A maker of flat wooden kits wants a tabletop fencing game for two. Two hand-worked, jointed puppets face each other on one board, each with a balloon for a head, a spear and a shield. Each player tries to burst the other's balloon. The buyers are families and offices who build it in an evening, with household tools, and then play indoors.

A standing puppet must not reach the other balloon, but a lunge must. Puppets have to lunge, lean away and duck, and may collapse when let go. The shield must be able to block a thrust without hiding the whole balloon. Players want to alter how spear and shield are held, and the setting must then last through a bout. A burst balloon is replaced without tools.

The maker has packers but no assembly staff, so everything ships loose. It will pay for new tooling only on a few small pieces. The game is sold for ages 14 and up, with warnings for points, small parts and burst latex.

| Need | Target or limit |
|---|---|
| Volume | 20,000 sets a year |
| Cost, packed at the works | 4 euros at most |
| New tooling | 15,000 euros in all |
| Room in the pack | 350 x 250 x 30 mm |
| Kit without packaging | 200 g at most |
| Balloons | ordinary 3 inch latex, blown to 63 to 66 mm |
| Thrust in play | 10 N, also on a shield 15 mm from where it is held |
| Rough pull by one hand | 30 N |
| Player's fingers to the place where the puppet is driven | 150 mm at least |

# The design

**What a hand has to do**

The game stands or falls on the thrust. A hand must push a spear forward with 10 N, so strings from above are out: they can only pull. One stick fixed to each torso would push, but then the spear moves only when the whole body does. I give each player two flat rods, one on each forearm. The thrust runs from hand to rod to forearm to spear and never through the slack joints. The rest of the body just follows, so no joint needs a drive.

**Joints that cost almost nothing**

Screwed hinges at knee, hip and shoulder would let the limbs pitch but not sway or twist, and each needs its own screw and nut. Knotted cord moves freely, but its slack depends on who ties it. A small nylon cable tie through two or three holes pitches, sways and twists, and the builder closes it to a repeatable loop. Eight do for a puppet: two ankles, two knees, one hip loop, one shoulder loop and two elbows. The strap is 2 x 0.9 mm in a 3.5 mm hole, so it swivels, while its 4 mm lock cannot pull through.

At knee and elbow each hole lies 3.5 mm from the plate's end. Two plates that touch have hole centres 7 mm apart, inside an elbow loop 8 mm across the strap's middle. The price is only 1.75 mm of wood outside the hole. Two shear planes of 1.75 x 3 mm make 10.5 mm²; at an assumed 4 MPa they hold 42 N against the 30 N pull. That margin is thin. Solid timber would split along its grain there, so the sheet is plywood.

**How far apart the feet stand**

Shin, thigh and upper arm are one link with 40 mm between holes. With straight legs the hip hole is about 107 mm above the table, the shoulder hole 152 mm and the balloon's centre about 219 mm. A straight arm measures 40 + 8 + 162.5 mm, or about 210 mm, from shoulder to spear point.

I set the feet 283 mm apart on a 300 mm board. The other balloon's near skin is then about 250 mm from my puppet's feet. Standing upright, the point rises 67 mm to the balloon and gets 199 mm forward: short. Leaning 25° from the ankle puts the shoulder about 60 mm forward and 139 mm high. The arm then rises 80 mm and gains 194 mm, so it reaches 254 mm and hits. With feet 180 mm apart, a standing puppet would already hit. At 350 mm even a deep lunge, good for about 280 mm at that height, would miss an upright opponent. The shoulder loop can add 8.5 mm and one balloon sits 6.5 mm forward, but a standing puppet still gets only about 208 of 244 mm.

**Choosing the sheet**

The rod needs the thickest sheet. Held at its far end and guided at the front, it would be a strut about 280 mm long. Taking 5 GPa for the plywood, a 16 x 3 mm section would then buckle at π² x 5000 x 36 / 280² = 23 N. But the slack joints hardly guide it. With that end free the strut runs from the hand to the spear's point, 130 mm past the pivot; at 199 + 130 = 329 mm a 3 mm rod would buckle at 23 / 4 x (280/329)² = 4.2 N, below the thrust. So the rods are cut from 5 mm sheet, good for 4.2 x (5/3)³ = 19 N at most, since forearm and wire bend too. In a strut of one section 0.06 of the bending work would fall on the forearm and 0.04 on the wire. They are 4.9 and 2.5 times as limber as the rod, so about 19 / (0.9 + 0.06 x 4.9 + 0.04 x 2.5) = 15 N remains.

All the other wood is 3 mm thick. In 2 mm sheet a tie hole would hold only 2 x 1.75 x 2 x 4 = 28 N, short of the 30 N pull. The wood is bare because the game stays indoors.

Basswood plywood at 0.5 g/cm³ gives a set of about 141 g. A denser plywood of 0.68 g/cm³ would bring it to about 185 g, too near the limit to be bought freely.

There are eight wooden shapes. Moulding them would need eight tools, which the tooling limit rules out. A router would need a 1 mm cutter for the guard's narrow throats. Laser cutting needs no tools and cuts hexagons, slits and throats in one pass. It asks only for flat outlines, and the shield's border is scored by the same beam. Left and right forearms are the same piece, with the spear's seat simply unused on the shield side.

**Setting the weapon and keeping it there**

A free pivot between rod and forearm would let every thrust turn the spear. Keying the two together would allow only fixed steps. I clamp them instead. A bought nylon binding post comes through from the inner side, its hexagon neck locked in the forearm. Its round barrel centres a plywood washer and the rod, and a slotted M5 screw with a 16 mm flange closes the stack. The barrel is 8 mm long in 11 mm of wood, so the screw pulls up on the wood, with 7 mm of thread engaged.

At 0.45 N m the screw should press with about 200 N. Friction of 0.4 at a radius of 6.3 mm holds 0.5 N m. The spear's line passes 8 mm from the pivot, so a full thrust asks 0.08 N m. A thrust on the shield's tip, 34.5 mm away, asks 0.35 N m. Half a turn back frees the rod.

The rod runs back over the elbow tie. That loop stands 8.9 / 2 - 1.5 = 2.95 mm off the forearm, and the washer makes a 3 mm gap. It clears by 0.05 mm, and only when the loop sits centred and the sheet is a full 3 mm; otherwise it may rub. Sheet tolerance alone can use that up, so the washer must become thicker, with post and screw to match. The lock is closed on the inner side.

**Spear, guard and shield**

A plywood spear 2.4 mm deep would see about 125 MPa when the clamp slips at 3.9 N across the point, and would snap. Steel wire of 2.4 mm sees about 265 MPa at the guard, which drawn low-carbon wire should carry. At 40,000 a year its ball end is cold headed; turning it from 4.4 mm bar would waste 70% of the metal. The ball lies in a keyhole in the forearm. Washer and nut flange close over its flats, so it needs no fastener of its own.

The head is die-cast zinc with three points, 14 mm from side to side, so that a glancing hit still finds skin. Its socket is cored and takes epoxy.

Guard and shield push onto a 5 x 3 mm tenon with a drop of the same epoxy. On the shield, 10 N at 15 mm gives 150 N mm. The two glued cheeks of 5 x 3 mm, 3 mm apart, share it at about 3.3 MPa, and the tenon's root bends at 150 / 7.5 = 20 MPa. Dry, the tenon would rock and crush. The shield is 38 x 56.5 mm, smaller than the balloon, so the player has to place it.

**Balloons, building and service**

The balloon's stretched neck is drawn down a V notch into a 1.5 mm slit in the torso, with the knot on one face. Changing it takes fingers only.

The builder lays the spear's ball into the forearm, slides the guard down the shaft onto its tenon and only then glues on the head. The shields follow. Legs are tied from the board up, then torso, arms and forearms. Posts, washers, rods and screws come next, and balloons last. A screwdriver and scissors do for tools; whether an evening is enough has to be timed. A cut tie is replaced by any 2 x 100 mm tie.

**Against the brief**

- Volume, 20,000 sets: the processes suit it, but the laser time per set must still be worked out; dies serve only the headed shaft and the cast head.
- Cost of 4 euros: not costed; it needs quotes for sheet, cutting, shafts, cast heads, bought pieces and packing before release. Ties for joints and one link for twelve places serve it; the thicker rods, the glue and the gloves add to it.
- Tooling of 15,000 euros: not costed; the heading tools and the casting die have to be quoted.
- Pack: met. Laid out flat, the loose wood covers about four areas of 300 x 100 mm. In two layers, with 16 mm flanges on top, that is 300 x 200 x 24 mm, with the 5 mm rods in one layer. Glue and gloves lie among the flanges.
- Mass: met, about 141 g, or 153 g with an assumed 12 g of glue and gloves. In the denser plywood these make it 185 + 12 = 197 g, which leaves only 3 g, and ties shipped untrimmed take about 2 g of that. That sheet isn't cleared until a whole kit has been weighed.
- Balloons: the slit takes either size; grip on the neck is to be tested.
- Reach only by lunging: met by the geometry above while the other puppet stands upright; one that leans in can be hit sooner.
- Lunging, leaning and ducking: the loose joints allow them; to be tested in the hand.
- Blocking without hiding the balloon: the size is met, 38 mm of shield against at least 63 mm; how well it blocks is to be tested in the hand.
- Thrust of 10 N: met by calculation, on the clamp and on the rod, which carries about 15 N with its front end free. That costs a second sheet thickness. The rod is still to be tested. So is the shield's glued joint, and a hit on the shield's tip loads that harder than the 15 mm case.
- Weapon setting: adjustable; holding through a bout is to be tested. Nylon relaxes, so the screw wants nipping up now and then. For a thrust on the shield's tip about 140 N must remain at a bout's end; if it doesn't, post and screw must be metal.
- Pull of 30 N: to be tested, because of the 1.75 mm of wood at the holes.
- Fingers: met. With 80 mm gripped, about 199 mm remains to the pivot.
- Balloon change without tools: met.
- Age 14 and warnings: not in the model yet. The pack must carry the age and the warnings, since metal points, loose small parts and latex remain. The epoxy needs its own warning there, as it irritates skin and can cause allergy until it has set.

I see two more weaknesses, and both stay open. The board weighs 45 g, so a lunge with taut legs can drag it; it needs a hold on the table, such as suction feet. A push of about 6 N sideways on the point, out of the forearm's plane, bends the wire before the clamp gives. A 3 mm wire would see less stress at 10 N than this one at 6 N, but keyhole, guard and head must grow with it. Having to find epoxy first could cost a family its evening, so a small twin sachet of quick epoxy, with gloves, must go into the pack and into the 4 euros; the list of pieces lacks both so far.

design.py (build123d, millimetres) builds the pieces and their assembly, and ends with product, the parts list, where each made piece names the folder of its shop programs. Its other words: bodies: what moves as one, the first standing still; joins: how the copies of a body hold; joints: a tree, each at 0 in the pose drawn; stops: copies that meet at the end of a range; loops: pins that close a linkage; order: each copy with the way it comes from, and how far; show: about six seconds of the product at work; stands: false if it is held, hung or bolted down; yearly: how many are made in a year; spec: the ratings, loads, sizes and flows of such a product; drives: what moves each axis; tools: tool points with their payload.

FILE: design.py
import math

from build123d import *


# Plywood and tie holes
PLY = 3
TIE_HOLE = 3.5
TIE_EDGE = 3.5  # from a tie hole's centre to the plate's end
TENON_CRUSH = 0.3  # interference at a mortise's four crowns; its corners take the glue
SLIP = 0.2  # play of a barrel or pommel in a cut hole, for a cut that holds 0.1
LEAD_IN = 0.3  # on wire ends and barrels

# Base
BASE_L, BASE_W, BASE_R = 300, 100, 8
FOOT_X, FOOT_Y = 141.5, 11
FOOT_HOLES = 7  # between the two holes of one foot

# Limb link: shin, thigh and upper arm
LINK_SPAN, LINK_W = 40, 14.5

# Torso: x up from the hip hole, y toward its back
TORSO_W, TORSO_H, TORSO_R = 26, 84.5, 12
SHOULDER = (44.5, 6)
SLIT_W = 1.5
TOP_SLIT = [(78.5, -1.5), (75.5, -2), (72.5, -1)]
NECK = TOP_SLIT[-1]  # the balloon's neck is drawn to the end of the top slit
NOTCH = [(76.5, -1.5), (80, -10), (83, -1.5), (82, 6)]
SIDE_SLIT = [(63, 14), (63.5, 10.5), (65, 7.5)]  # spare slit for the balloon's tail

# Forearm: x forward from the elbow hole, y up
FOREARM_L, FOREARM_W, WRIST_L = 67, 15, 8
TENON_W, WRIST_W = 5, 7  # the wrist is the shoulder that shield and guard stop on
TENON_TAPER = (0.5, 0.4)  # length and depth of its lead-in
PIVOT = (32.5, 1)
PIVOT_AF = 7.2  # hexagon holes: the forearm's keys the nut, the rod's centres on the barrel at any angle
HOOK_BACK, HOOK_FRONT, HOOK_TOP, HOOK_RAKE = 21, 42, 14.5, 1
SPEAR_Y, BUTT_X = 9, 30
# The keyhole: a round eye about BUTT_X, a waist that keeps the pommel in it, and a flare up to the barbs at its mouth
EYE_D, WAIST_W, FLARE_W, BARB_X, MOUTH_W = 4.6, 3.4, 5, 38.5, 3

# Rod: x forward, from the pivot
ROD_L, ROD_W, ROD_R = 290, 16, 3  # the handle end
ROD_T = 5  # of its own sheet; at 3 it would buckle under a thrust
ROD_HEAD, ROD_HEAD_R = 21, 5

# Shield and guard: y up from the mortise. An outline is (tip, widest place, top, width, shoulder radius).
SHIELD = (-33.5, 3, 23, 38, 17.5)
SHIELD_BORDER = (-25.5, 0, 15.5, 27.5, 11)
SHIELD_RING, SCORE_W, SCORE_DEPTH = 9.5, 0.15, 0.3
GUARD_D, GUARD_RISE = 25, 1
GUARD_SLOT_W, GUARD_SLOT_ARC = 2, 80
# The shaft's seat lies between two throats of the slot. Their lips bear with 4.2 mm2, or 12 N across the point.
GUARD_SEAT_D, GUARD_THROAT_W, GUARD_THROAT_ARC = 2.5, 1, 52
MORTISE_BULGE = 0.4

# Spear: x along it, from the pommel's centre
SHAFT_D, SHAFT_L = 2.4, 104
# The pommel is a headed ball in the keyhole's eye. Its two flats lie between the pivot's washer and the nut's flange.
POMMEL_D, POMMEL_T = EYE_D - SLIP, PLY
SOCKET_D, SOCKET_L, SOCKET_DRAFT = SHAFT_D + 0.15, 7, 1  # at its floor, with room for paint and epoxy
SOCKET_MOUTH = SOCKET_D + 2 * SOCKET_L * math.tan(math.radians(SOCKET_DRAFT))
FERRULE_D, FERRULE_L, HUB_D, HUB_X = 4.1, 8.5, 2.8, 12.5
BEAD_XS, BEAD_R, BEAD_RISE = (1.2, 3.2, 6.2), 0.8, 0.25
# Blade sections: x, y of the ridge, half width, half thickness
PRONG = [(11.5, 0, 1.2, 1.2), (15, 0, 1.8, 1.6), (19, 0, 1.3, 1.4), (23, 0, 1.4, 1.3), (26.5, 0, 1.1, 1.1), (30.5, 0, 1.7, 1.1), (35.5, 0, 0.15, 0.15)]
TINE = [(12, 0.4, 0.6, 0.6), (13.5, 1.9, 1.7, 1.1), (15.5, 3.8, 1.5, 1.1), (18, 4.8, 1.1, 0.9), (20.5, 5.6, 0.9, 0.75), (23, 6.8, 0.3, 0.3)]

# Pivot: a nylon binding screw and barrel nut clamp rod, washer and forearm face to face, at the angle that the player sets.
# Done up on the wood with 0.45 N m, the screw presses with 200 N. That holds 0.5 N m about the pivot (friction 0.4 at R6.3) and 1.6 N m across it.
# Nothing turns in play: a full thrust asks 0.08 N m on the spear and 0.35 on the shield's tip. Half a turn back frees the rod for a new setting.
THREAD_D, THREAD_PITCH, SCREW_L = 5, 0.8, 10  # ISO metric coarse M5
FLANGE_D, FLANGE_T, RECESS_DEPTH = 16, 2.5, 1
SLOT_L, SLOT_W, SLOT_DEPTH = 5, 1, 2.5
BARREL_AF = PIVOT_AF - SLIP
BARREL_D, BARREL_L = 6.9, 8  # it centres the three plies, and ends 3 short of the screw's head so that thin sheet is clamped too
WASHER_D = 18  # of the same plywood, behind the rod's head; it keeps the rod off the elbow tie

# Cable ties: radii are those of the strap's middle
STRAP_W, STRAP_T = 2, 0.9
LOCK_W, LOCK_H = 4, 3.2
LOOP_R = 4.25  # on which the plates' holes lie
KNEE_R = 4.5  # with 3.4 of slack, for the plates' ends to roll past each other
LOOP_FLAT = 5  # straight part of the hip and shoulder loops, for plates side by side
ELBOW_R = 4  # with 2.3 of slack; the round loop passes under the rod, and its lock is closed on the inner side
ANKLE_CORNER = 1.45  # where the strap is drawn round the board's edges
ANKLE_RISE, ANKLE_LOCK = 2.7, -78  # the loop's centre above the board, which clears the shin's corners; the angle of its lock
BASE_Z = 1  # the board stands on the ankle ties
TAIL_LEAD, TAILS = 8, {"right": (22, -5, 25), "left": (19, -22, 11)}  # ends of the two tails that are left on

# Balloons: diameter; centre and lip in the torso's frame
BALLOON_WALL = 0.2
NECK_D, KNOT_D, LIP_D, LIP_CORD = 1.7, 3.6, 6.5, 2.2
BALLOONS = {1: (63, (111.5, -1.5, -7), (73, 12, 7)), 2: (66, (113.5, -6.5, -1), (66, 7, -6))}

POSE = {
    1: {
        ("right", "ankle"): (-12, 2, -15, -0.3), ("right", "knee"): ((10, 5, -14, -0.1), (45, 4, 5, -0.6)),
        ("left", "ankle"): (-11, -13, -11, -0.2), ("left", "knee"): ((2, 20, -6, 0.4), (50, 12, 3, 1.2)),
        "hip": ((-37, -20, 14, -2.9), (-29, -23, 11, 0.3)), "shoulders": (-15, -17, -9, 0),
        ("right", "shoulder"): (38, -122, 14, 2.2), ("right", "elbow"): ((7, 58, 2, -2.5, 5.5), (0, 47, -2, 0.8, 4.7)), ("right", "pivot"): 2,
        ("left", "shoulder"): (10, 11, -10, -2.8), ("left", "elbow"): ((-23, -8, -8, 0.2), (-15, -4, -5, -0.4)), ("left", "pivot"): 14,
        "fork": 65, "turned": [("left", "ankle")],
    },
    2: {
        ("right", "ankle"): (-13, 11, 3, -0.5), ("right", "knee"): ((-3, 3, 7, -0.4), (-7, 8, 4, -0.3)),
        ("left", "ankle"): (-17, 24, 3, 0.5), ("left", "knee"): ((5, -16, 7, -0.3), (1, -15, 1, 0.4)),
        "hip": ((9, -32, 1, -3), (22, 16, -17, -1)), "shoulders": (0, 19, -4, 0.5),
        ("right", "shoulder"): (13, -77, -1, 2.9), ("right", "elbow"): ((13, 54, -3, -2, 5.2), (4, 46, 2, 0.8, 4.8)), ("right", "pivot"): 14,
        ("left", "shoulder"): (5, 35, -1, -3), ("left", "elbow"): ((1, -5, 3, 0.1), (1, 4, -2, -0.4)), ("left", "pivot"): -4,
        "fork": 0, "turned": [("right", "knee"), ("left", "knee"), "hip"],
    },
}

# Ranges each way from the straight limb. The two holes on a knee or hip tie share its range.
ANKLE_RANGE, KNEE_RANGE, HIP_RANGE = 70, 120, 90
SWAY, TWIST = 45, 30
# Until the rod meets the guard or the shield. In play the table ends a downward swing sooner
PIVOT_RANGE = {"right": (-148, 148), "left": (-136, 128)}
ROD_SETTING = 0  # for play, each rod is clamped in line with its forearm

STANCES = {
    (1, "guard"): {"legs": (-3, -5, -4, 33), "waist": (2, 15, -7), "right": (12, 6, -2, 4, -1, 1, 5, -1, -1), "left": (-12, 7, 10, -9, 8, 6, -4, 6, 8)},
    (1, "lunge"): {"legs": (-37, -27, 6, 8), "waist": (-8, 31, 30), "right": (-10, -11, -3, -2, 24, 4, -1, -8, 6), "left": (-1, 2, 10, -9, 7, 10, -3, 5, 8)},
    (1, "duck"): {"legs": (2, 9, 1, 12), "waist": (-2, 24, 6), "right": (36, -1, -2, 5, -1, 4, 6, -2, 4), "left": (-11, 7, 6, -7, 10, -8, -5, 6, 10)},
    (1, "hit"): {"legs": (-32, -32, -22, 14), "waist": (5, 36, 26), "right": (-22, -51, -18, -14, 68, 6, -3, -4, 2), "left": (-3, 3, 13, -9, 8, 6, -5, 6, 7)},
    (2, "guard"): {"legs": (36, -17, -6, -13), "waist": (-12, 3, -11), "right": (-8, 3, 0, -1, -5, 0, -2, -3, 3), "left": (3, 0, 31, 4, 6, -21, 0, 2, -6)},
    (2, "parry"): {"legs": (51, -9, 5, -12), "waist": (-14, 6, -16), "right": (1, 9, 1, 0, -6, 2, -4, -2, -5), "left": (7, -2, 42, 7, 3, -56, -2, 2, 3)},
    (2, "lunge"): {"legs": (0, -29, 13, -11), "waist": (-23, 3, 1), "right": (-8, -25, -2, -25, 35, 3, 3, -5, 23), "left": (-2, 3, -12, -3, 7, 32, -2, 2, 6)},
    (2, "struck"): {"legs": (23, -6, 35, -17), "waist": (8, 22, -6), "right": (-7, 4, 1, 0, -5, -4, -3, -2, 2), "left": (-7, -7, -43, 7, 5, 18, 1, 1, 6)},
    # A rod swings all the way once its arm is turned clear of balloon and legs.
    (1, "right arm out"): {"waist": (-6, 1, 4), "right": (2, -7, -6, 0, 3, -4, 0, -5, 0)},
    (1, "left arm out"): {"waist": (-8, -1, -1), "left": (0, -2, -7, -3, 4, 5, -3, 5, 1)},
    (2, "right arm out"): {},
    (2, "left arm out"): {"waist": (-10, 37, -17), "left": (9, -3, -23, 5, 7, 4, 0, 3, 0)},
}
# A puppet's legs swing all the way once its knees are apart and the other puppet leans back.
LEG_ROOM = {
    1: {"right lower knee 1.lean": 0, "left lower knee 1.lean": -5, "waist 1.turn": 15, "right ankle 2.turn": 45},
    2: {"right lower knee 2.tilt": -5, "left lower knee 2.lean": -10, "left upper knee 2.lean": 20, "waist 2.turn": -10, "right ankle 1.turn": 25, "hip 1.turn": 15},
}
ANKLE_ROOM = LEG_ROOM | {1: {"left ankle 1.lean": 5, "left lower knee 1.lean": -10, "left upper knee 1.tilt": 5, "waist 1.turn": 15, "right ankle 2.turn": 45}}
EXCHANGES = [("lunge", "parry"), ("duck", "lunge"), ("hit", "struck")]
THRUST_S, RECOVER_S = 0.8, 0.7
ROD_FORCE = 10  # N, a player's push
THRUST_OFF = 15  # how far beside the mortise a parried thrust lands on the shield

SIDES = {"right": 1, "left": -1}


def make_base():
    with BuildPart() as base:
        with BuildSketch():
            RectangleRounded(BASE_L, BASE_W, BASE_R)
            with GridLocations(2 * FOOT_X, 2 * FOOT_Y, 2, 2):
                with GridLocations(0, FOOT_HOLES, 1, 2):
                    Circle(TIE_HOLE / 2, mode=Mode.SUBTRACT)
        extrude(amount=PLY / 2, both=True)
    return base.part


def make_limb_link():
    with BuildPart() as link:
        with BuildSketch():
            with Locations((LINK_SPAN / 2, 0)):
                SlotOverall(LINK_SPAN + 2 * TIE_EDGE, LINK_W)
            with Locations((0, 0), (LINK_SPAN, 0)):
                Circle(TIE_HOLE / 2, mode=Mode.SUBTRACT)
        extrude(amount=PLY / 2, both=True)
    return link.part


def make_torso():
    with BuildPart() as torso:
        with BuildSketch():
            with Locations((TORSO_H / 2 - TIE_EDGE, 0)):
                RectangleRounded(TORSO_H, TORSO_W, TORSO_R)
            with Locations((0, 0), SHOULDER):
                Circle(TIE_HOLE / 2, mode=Mode.SUBTRACT)
            # V notch that leads the balloon's neck into the curved slit
            Polygon(*NOTCH, align=None, mode=Mode.SUBTRACT)
            for slit in (TOP_SLIT, SIDE_SLIT):
                SlotArc(Edge.make_three_point_arc(*slit), SLIT_W, mode=Mode.SUBTRACT)
        extrude(amount=PLY / 2, both=True)
    return torso.part


def make_forearm():
    half, wrist = FOREARM_W / 2, FOREARM_L - WRIST_L
    with BuildPart() as forearm:
        with BuildSketch():
            with BuildLine():
                heel = half - TIE_EDGE
                CenterArc((heel, 0), half, 90, 90)
                edge = Line((heel, half), (wrist, half))
                TangentArc((wrist, half), (FOREARM_L, WRIST_W / 2), tangent=edge % 1)
                tip, cheek = FOREARM_L + PLY, TENON_W / 2
                Polyline((FOREARM_L, WRIST_W / 2), (FOREARM_L, cheek), (tip - TENON_TAPER[0], cheek), (tip, cheek - TENON_TAPER[1]), (tip, 0))
                mirror(about=Plane.XZ)
            make_face()
            # Hook, with a keyhole for the spear's pommel
            jaw = SPEAR_Y + MOUTH_W / 2
            Polygon((HOOK_BACK, 0), (HOOK_FRONT, 0), (HOOK_FRONT, jaw), (HOOK_FRONT - HOOK_RAKE, HOOK_TOP), (HOOK_BACK, HOOK_TOP), align=None)
            with Locations((BUTT_X, SPEAR_Y)):
                waist, barb = math.sqrt(EYE_D**2 - WAIST_W**2) / 2, BARB_X - BUTT_X
                Circle(EYE_D / 2, mode=Mode.SUBTRACT)
                Polygon((waist, -WAIST_W / 2), (barb, -FLARE_W / 2), (barb, FLARE_W / 2), (waist, WAIST_W / 2), align=None, mode=Mode.SUBTRACT)
                Rectangle(HOOK_FRONT - BUTT_X, MOUTH_W, align=(Align.MIN, Align.CENTER), mode=Mode.SUBTRACT)
            Circle(TIE_HOLE / 2, mode=Mode.SUBTRACT)
            with Locations(PIVOT):
                RegularPolygon(PIVOT_AF / 2, 6, major_radius=False, mode=Mode.SUBTRACT)
        extrude(amount=PLY / 2, both=True)
    return forearm.part


def make_rod():
    with BuildPart() as rod:
        with BuildSketch() as outline:
            RectangleRounded(ROD_HEAD, ROD_HEAD, ROD_HEAD_R)
            RectangleRounded(ROD_L - ROD_HEAD / 2, ROD_W, ROD_R, align=(Align.MAX, Align.CENTER))
            fillet(outline.vertices().filter_by_position(Axis.X, -ROD_HEAD / 2, -ROD_HEAD / 2 + ROD_HEAD_R / 2), ROD_R)  # the neck
            RegularPolygon(PIVOT_AF / 2, 6, major_radius=False, rotation=30, mode=Mode.SUBTRACT)
        extrude(amount=ROD_T / 2, both=True)
    return rod.part


def mortise():
    """Takes the forearm's tenon. Its four sides bulge inward and crush."""
    x, y = (PLY - TENON_CRUSH) / 2, (TENON_W - TENON_CRUSH) / 2
    a, b = x + MORTISE_BULGE, y + MORTISE_BULGE
    with BuildSketch() as hole:
        with BuildLine():
            for way in (1, -1):
                ThreePointArc((way * a, -b), (way * x, 0), (way * a, b))
                ThreePointArc((-a, way * b), (0, way * y), (a, way * b))
        make_face()
    return hole.sketch


def teardrop(tip, widest, top, width, shoulder):
    """Two flanks that meet in the tip, two round shoulders and a crown, all tangent."""
    half = width / 2
    flank = ((widest - tip) ** 2 + half**2) / width
    crown = flank
    # The shoulder's centre lies on two circles, about the centres of flank and crown.
    a, b, reach = Vector(half - flank, widest), Vector(0, top - crown), flank - shoulder
    across = (b - a).normalized().rotate(Axis.Z, 90)
    centre = (a + b) / 2 + across * math.sqrt(reach**2 - (b - a).length ** 2 / 4)
    low, high = (c + (centre - c) * flank / reach for c in (a, b))
    with BuildSketch() as outline:
        with BuildLine():
            RadiusArc((0, tip), low, -flank)
            RadiusArc(low, high, -shoulder)
            RadiusArc(high, (0, top), -crown)
            mirror(about=Plane.YZ)
        make_face()
    return outline.sketch


def shield_scores():
    with BuildSketch() as ring:
        Circle(SHIELD_RING / 2)
    return [teardrop(*SHIELD_BORDER), ring.sketch]


def make_shield():
    outline, hole, scores = teardrop(*SHIELD), mortise(), shield_scores()
    grooves = [offset(s, SCORE_W / 2) - offset(s, -SCORE_W / 2, kind=Kind.INTERSECTION) for s in scores]
    with BuildPart() as shield:
        with BuildSketch():
            add(outline)
            add(hole, mode=Mode.SUBTRACT)
        extrude(amount=PLY / 2, both=True)
        with BuildSketch(Plane.XY.offset(PLY / 2)):
            add(grooves)
        extrude(amount=-SCORE_DEPTH, mode=Mode.SUBTRACT)
    return shield.part


def make_guard():
    hole = mortise()
    with BuildPart() as guard:
        with BuildSketch():
            with Locations((0, GUARD_RISE)):
                Circle(GUARD_D / 2)
            add(hole, mode=Mode.SUBTRACT)
            end, throat = GUARD_SLOT_ARC / 2, GUARD_THROAT_ARC / 2
            for start, stop, width in ((-end, -throat, GUARD_SLOT_W), (-throat, throat, GUARD_THROAT_W), (throat, end, GUARD_SLOT_W)):
                slot = Edge.make_circle(SPEAR_Y - GUARD_RISE, Plane((0, GUARD_RISE, 0)), 90 + start, 90 + stop)
                SlotArc(slot, width, mode=Mode.SUBTRACT)
            with Locations((0, SPEAR_Y)):
                Circle(GUARD_SEAT_D / 2, mode=Mode.SUBTRACT)
        extrude(amount=PLY / 2, both=True)
    return guard.part


def make_spear_shaft():
    with BuildPart() as shaft:
        with BuildSketch():
            Circle(POMMEL_D / 2)
            Rectangle(SHAFT_L, SHAFT_D, align=(Align.MIN, Align.CENTER))
            split(bisect_by=Plane.XZ)
        revolve(axis=Axis.X)
        chamfer(shaft.edges().sort_by(Axis.X)[-1], LEAD_IN)
        with BuildSketch(Plane.XY.offset(POMMEL_T / 2), Plane.YX.offset(POMMEL_T / 2)):  # the two flats
            Circle(POMMEL_D / 2)
        extrude(amount=POMMEL_D / 2, mode=Mode.SUBTRACT)
    return shaft.part


def make_spear_head():
    with BuildPart() as head:
        with BuildSketch():  # beaded ferrule and its neck
            Polygon((0, 0), (HUB_X, 0), (HUB_X, HUB_D / 2), (FERRULE_L, FERRULE_D / 2), (0, FERRULE_D / 2), align=None)
            with Locations(*[(x, FERRULE_D / 2 + BEAD_RISE - BEAD_R) for x in BEAD_XS]):
                Circle(BEAD_R)
        revolve(axis=Axis.X)
        for rows, way in ((PRONG, 1), (TINE, 1), (TINE, -1)):  # blades with bevelled edges
            for x, y, w, t in rows:
                with BuildSketch(Plane.YZ.offset(x)):
                    Polygon((way * y + w, 0), (way * y, t), (way * y - w, 0), (way * y, -t), align=None)
            loft(ruled=True)
        with BuildSketch(Plane.YZ):
            Circle(SOCKET_MOUTH / 2)
        extrude(amount=SOCKET_L, taper=SOCKET_DRAFT, mode=Mode.SUBTRACT)
    return head.part


def make_pivot_screw():
    with BuildPart() as screw:
        with BuildSketch():
            Circle(FLANGE_D / 2)
        extrude(amount=FLANGE_T)
        fillet(screw.edges().sort_by(Axis.Z)[-1], FLANGE_T / 2)
        with BuildSketch():
            Circle(THREAD_D / 2)
        extrude(amount=-SCREW_L)
        chamfer(screw.edges().sort_by(Axis.Z)[0], 2 * LEAD_IN)
        with BuildSketch(Plane.XY.offset(FLANGE_T)):
            RegularPolygon(PIVOT_AF / 2, 6, major_radius=False, rotation=30)
        extrude(amount=-RECESS_DEPTH, mode=Mode.SUBTRACT)
        with BuildSketch(Plane.XY.offset(FLANGE_T)):
            Rectangle(SLOT_L, SLOT_W, rotation=60)
        extrude(amount=-SLOT_DEPTH, mode=Mode.SUBTRACT)
    return screw.part


def make_pivot_nut():
    with BuildPart() as nut:
        with BuildSketch():
            Circle(FLANGE_D / 2)
        extrude(amount=-FLANGE_T)
        fillet(nut.edges().sort_by(Axis.Z)[0], FLANGE_T / 2)
        with BuildSketch():  # the barrel that centres washer and rod
            Circle(BARREL_D / 2)
        extrude(amount=BARREL_L)
        chamfer(nut.edges().sort_by(Axis.Z)[-1], LEAD_IN)
        with BuildSketch():  # the hexagon that locks in the forearm
            RegularPolygon(BARREL_AF / 2, 6, major_radius=False)
        extrude(amount=PLY - LEAD_IN)
        with BuildSketch(Plane.XY.offset(-FLANGE_T)):
            RegularPolygon(PIVOT_AF / 2, 6, major_radius=False)
        extrude(amount=RECESS_DEPTH, mode=Mode.SUBTRACT)
        Hole(THREAD_D / 2)
    return nut.part


def make_pivot_washer():
    with BuildPart() as washer:
        with BuildSketch():
            Circle(WASHER_D / 2)
            Circle(PIVOT_AF / 2, mode=Mode.SUBTRACT)
        extrude(amount=PLY / 2, both=True)
    return washer.part


def cable_tie(loop, lock, tail=None):
    """A closed tie in the XZ plane. loop: the area inside its strap's middle; lock: the place of its head, x outward."""
    band = offset(loop, STRAP_T / 2) - offset(loop, -STRAP_T / 2)
    with BuildPart() as tie:
        with BuildSketch(Plane.XZ):
            add(band)
        extrude(amount=STRAP_W / 2, both=True)
        seat = Plane(lock * Pos(-STRAP_T / 4) * Rot(0, 90, 0))
        with BuildSketch(seat):
            RectangleRounded(LOCK_W, LOCK_W, LOCK_W / 5)
        extrude(amount=LOCK_H - STRAP_T / 4)
        if tail:  # trimmed long; the other ties are cut flush with their locks
            path = Edge.make_bezier(seat.offset(STRAP_T).origin, seat.offset(TAIL_LEAD).origin, tail)
            with BuildSketch(seat.offset(STRAP_T)):
                Rectangle(STRAP_T, STRAP_W)
            sweep(path=path)
    return tie.part


def round_tie(radius):
    with BuildSketch() as loop:
        Circle(radius)
    return cable_tie(loop.sketch, Rot(0, 90, 0) * Pos(radius))


def make_knee_tie():
    return round_tie(KNEE_R)


def make_elbow_tie():
    return round_tie(ELBOW_R)


def oval():
    with BuildSketch() as loop:
        SlotCenterToCenter(LOOP_FLAT, 2 * LOOP_R, rotation=90)
    return loop.sketch


def make_hip_tie():
    return cable_tie(oval(), Rot(0, 90, 0) * Pos(LOOP_R + LOOP_FLAT / 2))


def make_shoulder_tie():
    return cable_tie(oval(), Rot(0, 180, 0) * Pos(LOOP_R))


def make_ankle_tie(tail=None):
    r, down = FOOT_HOLES / 2, ANKLE_RISE + PLY + BASE_Z - STRAP_T / 2
    with BuildSketch() as loop:  # down through two holes and flat under the board
        Circle(r)
        Rectangle(down, 2 * r, align=(Align.MAX, Align.CENTER))
        fillet(loop.vertices().group_by(Axis.X)[0], ANKLE_CORNER)
    return cable_tie(loop.sketch, Rot(0, ANKLE_LOCK, 0) * Pos(r), tail)


def make_right_tail_tie():
    return make_ankle_tie(TAILS["right"])


def make_left_tail_tie():
    return make_ankle_tie(TAILS["left"])


def balloon(diameter, centre, lip):
    """Its knot lies on one face of the torso, its neck is pinched in the slit, and its lip hangs from the other."""
    face = math.copysign(1, lip[2])
    knot, bend = Vector(*NECK, -face * (PLY + KNOT_D) / 2 - face * 0.1), Vector(*NECK, face * (PLY / 2 + NECK_D))
    axis, tail, r = Vector(centre) - knot, Vector(lip) - bend, diameter / 2
    upright = Plane(knot, x_dir=axis, z_dir=axis.cross(Vector(0, 1, 0)))
    with BuildPart() as skin:
        with BuildSketch(upright):
            with Locations((axis.length, 0)):
                Circle(r)
            Polygon((0, -NECK_D / 2), (axis.length - r + 1, -NECK_D), (axis.length - r + 1, NECK_D), (0, NECK_D / 2), align=None)
            Circle(KNOT_D / 2)
            with Locations((axis.length, 0)):
                Circle(r - BALLOON_WALL, mode=Mode.SUBTRACT)
            split(bisect_by=Plane.XZ)
        revolve(axis=Axis(knot, axis))
        with BuildSketch(Plane(knot)):
            Circle(NECK_D / 2)
        extrude(amount=bend.Z - knot.Z)
        with Locations(bend):
            Sphere(0.6 * NECK_D)
        with BuildSketch(Plane(bend, x_dir=tail, z_dir=tail.cross(Vector(0, 0, 1)))):
            Polygon((0, 0), (0, NECK_D / 2), (tail.length - LIP_CORD, 0.6 * NECK_D), (tail.length, (LIP_D - LIP_CORD) / 2), (tail.length - LIP_CORD / 2, 0), align=None)
            with Locations((tail.length, (LIP_D - LIP_CORD) / 2)):
                Circle(LIP_CORD / 2)
        revolve(axis=Axis(bend, tail))
    return skin.part


def make_left_balloon():
    return balloon(*BALLOONS[1])


def make_right_balloon():
    return balloon(*BALLOONS[2])


def seat(pitch, lean, twist, slide, r=LOOP_R):
    """From a tie to the hole of a plate that hangs on it."""
    return Pos(0, 0, slide) * Rot(0, lean, 0) * Pos(r) * Rot(twist, 0, pitch)


def onto(pitch, lean, twist, slide, r=LOOP_R):
    """From a limb link to the tie in its far hole."""
    return Pos(LINK_SPAN) * Rot(0, 0, pitch) * Rot(twist, 0, 0) * Pos(r) * Rot(0, lean, 0) * Pos(0, 0, slide)


def puppet(number):
    """Where the pieces of one puppet lie. Plates have x along the limb and z toward the puppet's right."""
    pose, at = POSE[number], {}
    stance = Rot(0, 0, 180 * (number - 1)) * Pos(-FOOT_X, 0, BASE_Z + PLY + ANKLE_RISE)
    for side, way in SIDES.items():
        ankle = stance * Pos(0, -way * FOOT_Y) * Rot(90, 0, 90)
        at[side, "shin"] = ankle * seat(*pose[side, "ankle"], FOOT_HOLES / 2)
        knee = at[side, "shin"] * onto(*pose[side, "knee"][0])
        at[side, "thigh"] = knee * seat(*pose[side, "knee"][1])
        at[side, "ankle tie"] = ankle * Rot(180 * ((side, "ankle") in pose["turned"]), 0, 0)
        at[side, "knee tie"] = knee * Rot(180 * ((side, "knee") in pose["turned"]), 0, 0)
    hip = at["right", "thigh"] * onto(*pose["hip"][0])
    at["hip tie"] = hip * Rot(180 * ("hip" in pose["turned"]), 0, 0)
    at["torso"] = hip * seat(*pose["hip"][1])
    at["shoulder tie"] = at["torso"] * Pos(*SHOULDER) * Rot(0, 0, -90) * seat(*pose["shoulders"]).inverse()
    for side, way in SIDES.items():
        outward = Rot(90 - 90 * way, 0, 0)
        at[side, "upper arm"] = at["shoulder tie"] * seat(*pose[side, "shoulder"])
        elbow = at[side, "upper arm"] * onto(*pose[side, "elbow"][0])
        at[side, "elbow tie"] = elbow * outward
        at[side, "forearm"] = forearm = elbow * seat(*pose[side, "elbow"][1])
        pivot = forearm * Pos(*PIVOT) * outward
        at[side, "nut"] = pivot * Pos(0, 0, -PLY / 2)
        at[side, "washer"] = pivot * Pos(0, 0, PLY)
        at[side, "rod"] = pivot * Pos(0, 0, 1.5 * PLY + ROD_T / 2) * Rot(0, 0, way * pose[side, "pivot"])
        at[side, "screw"] = pivot * Pos(0, 0, 1.5 * PLY + ROD_T)
        at[side, "hand"] = forearm * Pos(FOREARM_L + PLY / 2) * Rot(0, 90, 0)
    at["shaft"] = at["right", "forearm"] * Pos(BUTT_X, SPEAR_Y)
    at["spear head"] = at["shaft"] * Pos(SHAFT_L - SOCKET_L) * Rot(pose["fork"], 0, 0)
    return at


PUPPETS = {number: puppet(number) for number in POSE}
ARMS = [(at, side) for at in PUPPETS.values() for side in SIDES]

if __name__ == "__main__":
    one, two = PUPPETS.values()
    base, link, torso, forearm, rod = make_base(), make_limb_link(), make_torso(), make_forearm(), make_rod()
    shield, guard, shaft, head = make_shield(), make_guard(), make_spear_shaft(), make_spear_head()
    screw, nut, washer = make_pivot_screw(), make_pivot_nut(), make_pivot_washer()
    ankle_tie, right_tail_tie, left_tail_tie = make_ankle_tie(), make_right_tail_tie(), make_left_tail_tie()
    knee_tie, hip_tie, shoulder_tie, elbow_tie = make_knee_tie(), make_hip_tie(), make_shoulder_tie(), make_elbow_tie()
    left_balloon, right_balloon = make_left_balloon(), make_right_balloon()
    assembly = Compound(children=[
        Location((0, 0, BASE_Z + PLY / 2)) * base,  # Base-1
        *[at[side, limb] * link for at, side in ARMS for limb in ("shin", "thigh", "upper arm")],  # Limb link
        *[at["torso"] * torso for at in (one, two)],  # Torso
        *[at[side, "forearm"] * forearm for at, side in ARMS],  # Forearm
        *[at[side, "rod"] * rod for at, side in ARMS],  # Rod
        *[at["left", "hand"] * shield for at in (one, two)],  # Shield
        *[at["right", "hand"] * guard for at in (one, two)],  # Guard
        *[at["shaft"] * shaft for at in (one, two)],  # Spear shaft
        *[at["spear head"] * head for at in (one, two)],  # Spear head
        *[at[side, "screw"] * screw for at, side in ARMS],  # Pivot screw
        *[at[side, "nut"] * nut for at, side in ARMS],  # Pivot nut
        *[at[side, "washer"] * washer for at, side in ARMS],  # Pivot washer
        *[one[side, "ankle tie"] * ankle_tie for side in SIDES],  # Ankle tie
        two["right", "ankle tie"] * right_tail_tie,  # Right tail tie-1
        two["left", "ankle tie"] * left_tail_tie,  # Left tail tie-1
        *[at[side, "knee tie"] * knee_tie for at, side in ARMS],  # Knee tie
        *[at["hip tie"] * hip_tie for at in (one, two)],  # Hip tie
        *[at["shoulder tie"] * shoulder_tie for at in (one, two)],  # Shoulder tie
        *[at[side, "elbow tie"] * elbow_tie for at, side in ARMS],  # Elbow tie
        one["torso"] * left_balloon,  # Left balloon-1
        two["torso"] * right_balloon,  # Right balloon-1
    ])


def point(place, *offset):
    return [round(v, 3) for v in (place * Pos(*offset or (0,))).position]


def direction(place, *along):
    return [round(v, 4) for v in (place * Pos(*along)).position - place.position]


def stance(n, name):
    ball = ("tilt", "lean", "turn")
    axes = {"legs": [f"{joint} {n}.turn" for joint in ("right ankle", "right upper knee", "left upper knee", "hip")], "waist": [f"waist {n}.{axis}" for axis in ball]}
    for side in SIDES:
        axes[side] = [f"{side} {joint} {n}.{axis}" for joint in ("shoulder", "elbow", "lower elbow") for axis in ball]
    return {axis: angle for group, row in STANCES[n, name].items() for axis, angle in zip(axes[group], row)}


bodies = {"base": []}
joins, joints, stops, loops, order = [], [], [], [], [{"put": ["Base-1"]}]
ANKLE_TIES = ["Ankle tie-1", "Ankle tie-2", "Right tail tie-1", "Left tail tie-1"]
HEADS = {1: "Left balloon", 2: "Right balloon"}


def leg_joint(name, n, on, moves, hole, pitch, swing):
    """A tie in a hole of the legs. It pitches (turn) about the hole, and sways and twists in it."""
    axis = direction(hole, 0, 0, 1)
    sway, twist = ("tilt", "lean") if abs(axis[2]) < abs(axis[0]) else ("lean", "tilt")  # it sways about the one that lies level
    joints.append({"name": f"{name} {n}", "type": "ball", "on": on, "moves": moves, "at": point(hole), "axis": axis, "holds_by": "hand",
                   "range": {"turn": [-swing - pitch, swing - pitch], sway: [-SWAY, SWAY], twist: [-TWIST, TWIST]}, "after": (ANKLE_ROOM if on == "base" else LEG_ROOM)[n]})


def loose_joint(name, on, moves, centre, hole):
    """A tied joint of the torso or the arms. It hangs loose on its loop and swings until the plates touch."""
    # The plate slides on the tie as well, which takes a shoulder to 90 degrees each way and an elbow to 120
    joints.append({"name": name, "type": "ball", "on": on, "moves": moves, "at": point(centre), "axis": direction(hole, 0, 0, 1), "slack": True, "holds_by": "hand"})


for n, at in PUPPETS.items():
    pose, pelvis, torso, collar, head = POSE[n], f"hip tie {n}", f"torso {n}", f"shoulder tie {n}", f"{HEADS[n]}-1"
    bodies[pelvis], bodies[torso], bodies[collar] = [f"Hip tie-{n}"], [f"Torso-{n}", head], [f"Shoulder tie-{n}"]
    joins += [[head, f"Torso-{n}", "press"]]  # the stretched neck swells back in the slit, between knot and lip
    joins += [[f"Spear head-{n}", f"Spear shaft-{n}", "glue"]]
    for k, (side, way) in enumerate(SIDES.items(), 2 * n - 1):
        shin, knee, thigh, arm, cuff, forearm, rod = (f"{side} {limb} {n}" for limb in ("shin", "knee tie", "thigh", "upper arm", "elbow tie", "forearm", "rod"))
        links = [f"Limb link-{3 * k - i}" for i in (2, 1, 0)]
        bodies[shin], bodies[knee], bodies[thigh], bodies[arm] = [links[0]], [f"Knee tie-{k}"], [links[1]], [links[2]]
        hand = [f"Guard-{n}", f"Spear shaft-{n}", f"Spear head-{n}"] if side == "right" else [f"Shield-{n}"]
        bodies[forearm] = [f"{p}-{k}" for p in ("Forearm", "Pivot nut", "Pivot washer", "Pivot screw")] + hand
        bodies[cuff], bodies[rod] = [f"Elbow tie-{k}"], [f"Rod-{k}"]
        # Pressed on with a drop of the spear head's epoxy, which bears 3.3 MPa when a full thrust lands off the shield's centre
        joins += [[hand[0], f"Forearm-{k}", how] for how in ("glue", "press")]
        joins += [[ANKLE_TIES[k - 1], "Base-1", "tie"]]  # it is captive in two holes, and can creep round in them
        knee_hole, hip_hole, elbow_hole = (at[side, limb] * Pos(LINK_SPAN) for limb in ("shin", "thigh", "upper arm"))
        leg_joint(f"{side} ankle", n, "base", shin, at[side, "shin"], pose[side, "ankle"][0], ANKLE_RANGE)
        leg_joint(f"{side} lower knee", n, shin, knee, knee_hole, pose[side, "knee"][0][0], KNEE_RANGE / 2)
        leg_joint(f"{side} upper knee", n, knee, thigh, at[side, "thigh"], pose[side, "knee"][1][0], KNEE_RANGE / 2)
        if side == "right":  # the spear arm thrusts by sliding round its loops
            leg_joint("hip", n, thigh, pelvis, hip_hole, pose["hip"][0][0], HIP_RANGE / 2)
            loose_joint(f"waist {n}", pelvis, torso, at["torso"], at["torso"])
            loose_joint(f"chest {n}", torso, collar, at["torso"] * Pos(*SHOULDER), at["torso"])
            shoulder, elbow = at["shoulder tie"] * Pos(0, 0, LOOP_FLAT / 2), at[side, "elbow tie"]
        else:  # the shield arm lifts by pitching about its holes; the second thigh closes the loop of the legs
            loops.append({"between": [thigh, pelvis], "type": "ball", "at": point(hip_hole), "axis": direction(hip_hole, 0, 0, 1)})
            shoulder, elbow = at[side, "upper arm"], elbow_hole
        loose_joint(f"{side} shoulder {n}", collar, arm, shoulder, at[side, "upper arm"])
        loose_joint(f"{side} elbow {n}", arm, cuff, elbow, elbow_hole)
        loose_joint(f"{side} lower elbow {n}", cuff, forearm, at[side, "forearm"], at[side, "forearm"])
        name, ends = f"{side} rod pivot {n}", [end - pose[side, "pivot"] for end in PIVOT_RANGE[side]]
        stops += [{"joint": name, "at": end, "between": [f"Rod-{k}", hand[0]]} for end in ends]
        joints.append({"name": name, "type": "hinge", "on": forearm, "moves": rod, "at": point(at[side, "rod"]), "axis": direction(at[side, "forearm"], 0, 0, 1),
                       "range": ends, "after": stance(n, f"{side} arm out"), "holds_by": [f"Pivot washer-{k}", f"Rod-{k}"]})


def put(copy, place, *along, travel=20):
    return {"put": [copy], "from": direction(place, *along), "travel": travel}


def thread(*copies):
    return [{"put": [copy], "in_place": "threaded"} for copy in copies]


for n, at in PUPPETS.items():
    limbs = list(enumerate(SIDES.items(), 2 * n - 1))
    for k, (side, way) in limbs:
        order += [put(f"Limb link-{3 * k - 2}", at[side, "shin"], 1, 0, 0), *thread(ANKLE_TIES[k - 1])]
    for k, (side, way) in limbs:
        order += [put(f"Limb link-{3 * k - 1}", at[side, "thigh"], 1, 0, 0), *thread(f"Knee tie-{k}")]
    order += [put(f"Torso-{n}", at["torso"], 1, 0, 0), *thread(f"Hip tie-{n}")]
    order += [put(f"Limb link-{3 * k}", at[side, "upper arm"], 1, 0, 0) for k, (side, way) in limbs] + thread(f"Shoulder tie-{n}")
    for k, (side, way) in limbs:
        arm = at[side, "forearm"]
        steps = [{"put": [f"Forearm-{k}"]}]
        if side == "right":  # the pommel is laid into the keyhole from the side, and the guard goes down the shaft before the head
            steps += [put(f"Spear shaft-{n}", arm, 0, 0, 1), put(f"Guard-{n}", arm, 1, 0, 0, travel=80), put(f"Spear head-{n}", arm, 1, 0, 0)]
        else:
            steps += [put(f"Shield-{n}", arm, 1, 0, 0)]
        order += [{"group": f"{side} arm {n}", "steps": steps}, put(f"@{side} arm {n}", arm, 0, 0, way, travel=40), *thread(f"Elbow tie-{k}")]
        order += [put(f"Pivot nut-{k}", arm, 0, 0, -way)] + [put(f"{p}-{k}", arm, 0, 0, way) for p in ("Pivot washer", "Rod", "Pivot screw")]
    order += [{"put": [f"{HEADS[n]}-1"], "in_place": "tied"}]  # it is knotted first, then its neck is stretched and drawn into the slit

on_guard = {"move": stance(1, "guard") | stance(2, "guard"), "seconds": RECOVER_S}
settings = {f"{side} rod pivot {n}": ROD_SETTING - pose[side, "pivot"] for n, pose in POSE.items() for side in SIDES}
show = [{"move": settings, "seconds": RECOVER_S}, on_guard]
for left, right in EXCHANGES:
    show += [{"move": stance(1, left) | stance(2, right), "seconds": THRUST_S}, on_guard]

WOOD = {"material": "plywood", "finish": "maple"}  # bare basswood plywood, a quarter lighter than birch, with dark cut edges
NYLON = {"material": "PA6", "finish": "#c9ccd0 plastic"}
TIE = {"material": "pa66", "finish": "natural white nylon", "grams": 0.1, "flexible": True}
LATEX = {"material": "rubber NR", "finish": "#f2a67e plastic", "grams": 0.3}

product = {
    "name": "Wooden balloon duel: two rod puppets on a board",
    "yearly": 20000,
    "pieces": {
        **{name: {"folder": name.lower().replace(" ", "_"), **WOOD} for name in ("Base", "Limb link", "Torso", "Forearm", "Rod", "Pivot washer", "Shield", "Guard")},
        "Spear shaft": {"folder": "spear_shaft", "material": "cold-heading steel C10C", "finish": "brass"},
        "Spear head": {"folder": "spear_head", "material": "zinc", "finish": "#2b2723 paint"},
        "Pivot screw": {"bought": "nylon binding screw M5 x 10, flange 16", **NYLON, "grams": 0.7,
                        "threads": [{"male": True, "d": THREAD_D, "pitch": THREAD_PITCH, "from": [0, 0, 0], "to": [0, 0, -SCREW_L]}]},
        "Pivot nut": {"bought": "nylon binding post M5, barrel 7 x 8 with hexagon neck, flange 16", **NYLON, "grams": 0.6,
                      "threads": [{"male": False, "d": THREAD_D, "pitch": THREAD_PITCH, "from": [0, 0, BARREL_L], "to": [0, 0, RECESS_DEPTH - FLANGE_T]}]},
        **{f"{name} tie": {"bought": f"cable tie 2 x 100, nylon, 80 N, closed as {name.lower()} loop", **TIE} for name in ("Ankle", "Right tail", "Left tail", "Knee", "Hip", "Shoulder", "Elbow")},
        **{name: {"bought": f"latex balloon 3 inch, filled to {BALLOONS[n][0]} mm and knotted", **LATEX} for n, name in HEADS.items()},
    },
    "bodies": bodies,
    "joins": joins,
    "joints": joints,
    "stops": stops,
    "loops": loops,
    "order": order,
    "show": show,
    # The players' hands move every axis through the rods: there is no motor, supply, board or cable.
    "drives": [],
    "tools": [{"on": f"Spear head-{n}", "at": point(at["spear head"], PRONG[-1][0]), "payload_kg": 0} for n, at in PUPPETS.items()],
    "stands": False,  # the board lies on the table, and the players hold the puppets up by the rods
    "spec": {
        "grams": 141,
        "loads": [{"on": f"Rod-{k}", "newtons": ROD_FORCE, "way": direction(at[side, "rod"], 1, 0, 0)} for k, (at, side) in enumerate(ARMS, 1)]
        + [{"on": f"Shield-{n}", "newtons": ROD_FORCE, "way": direction(at["left", "hand"], 0, 0, -1), "at": point(at["left", "hand"], THRUST_OFF, 0, PLY / 2)} for n, at in PUPPETS.items()],
    },
}
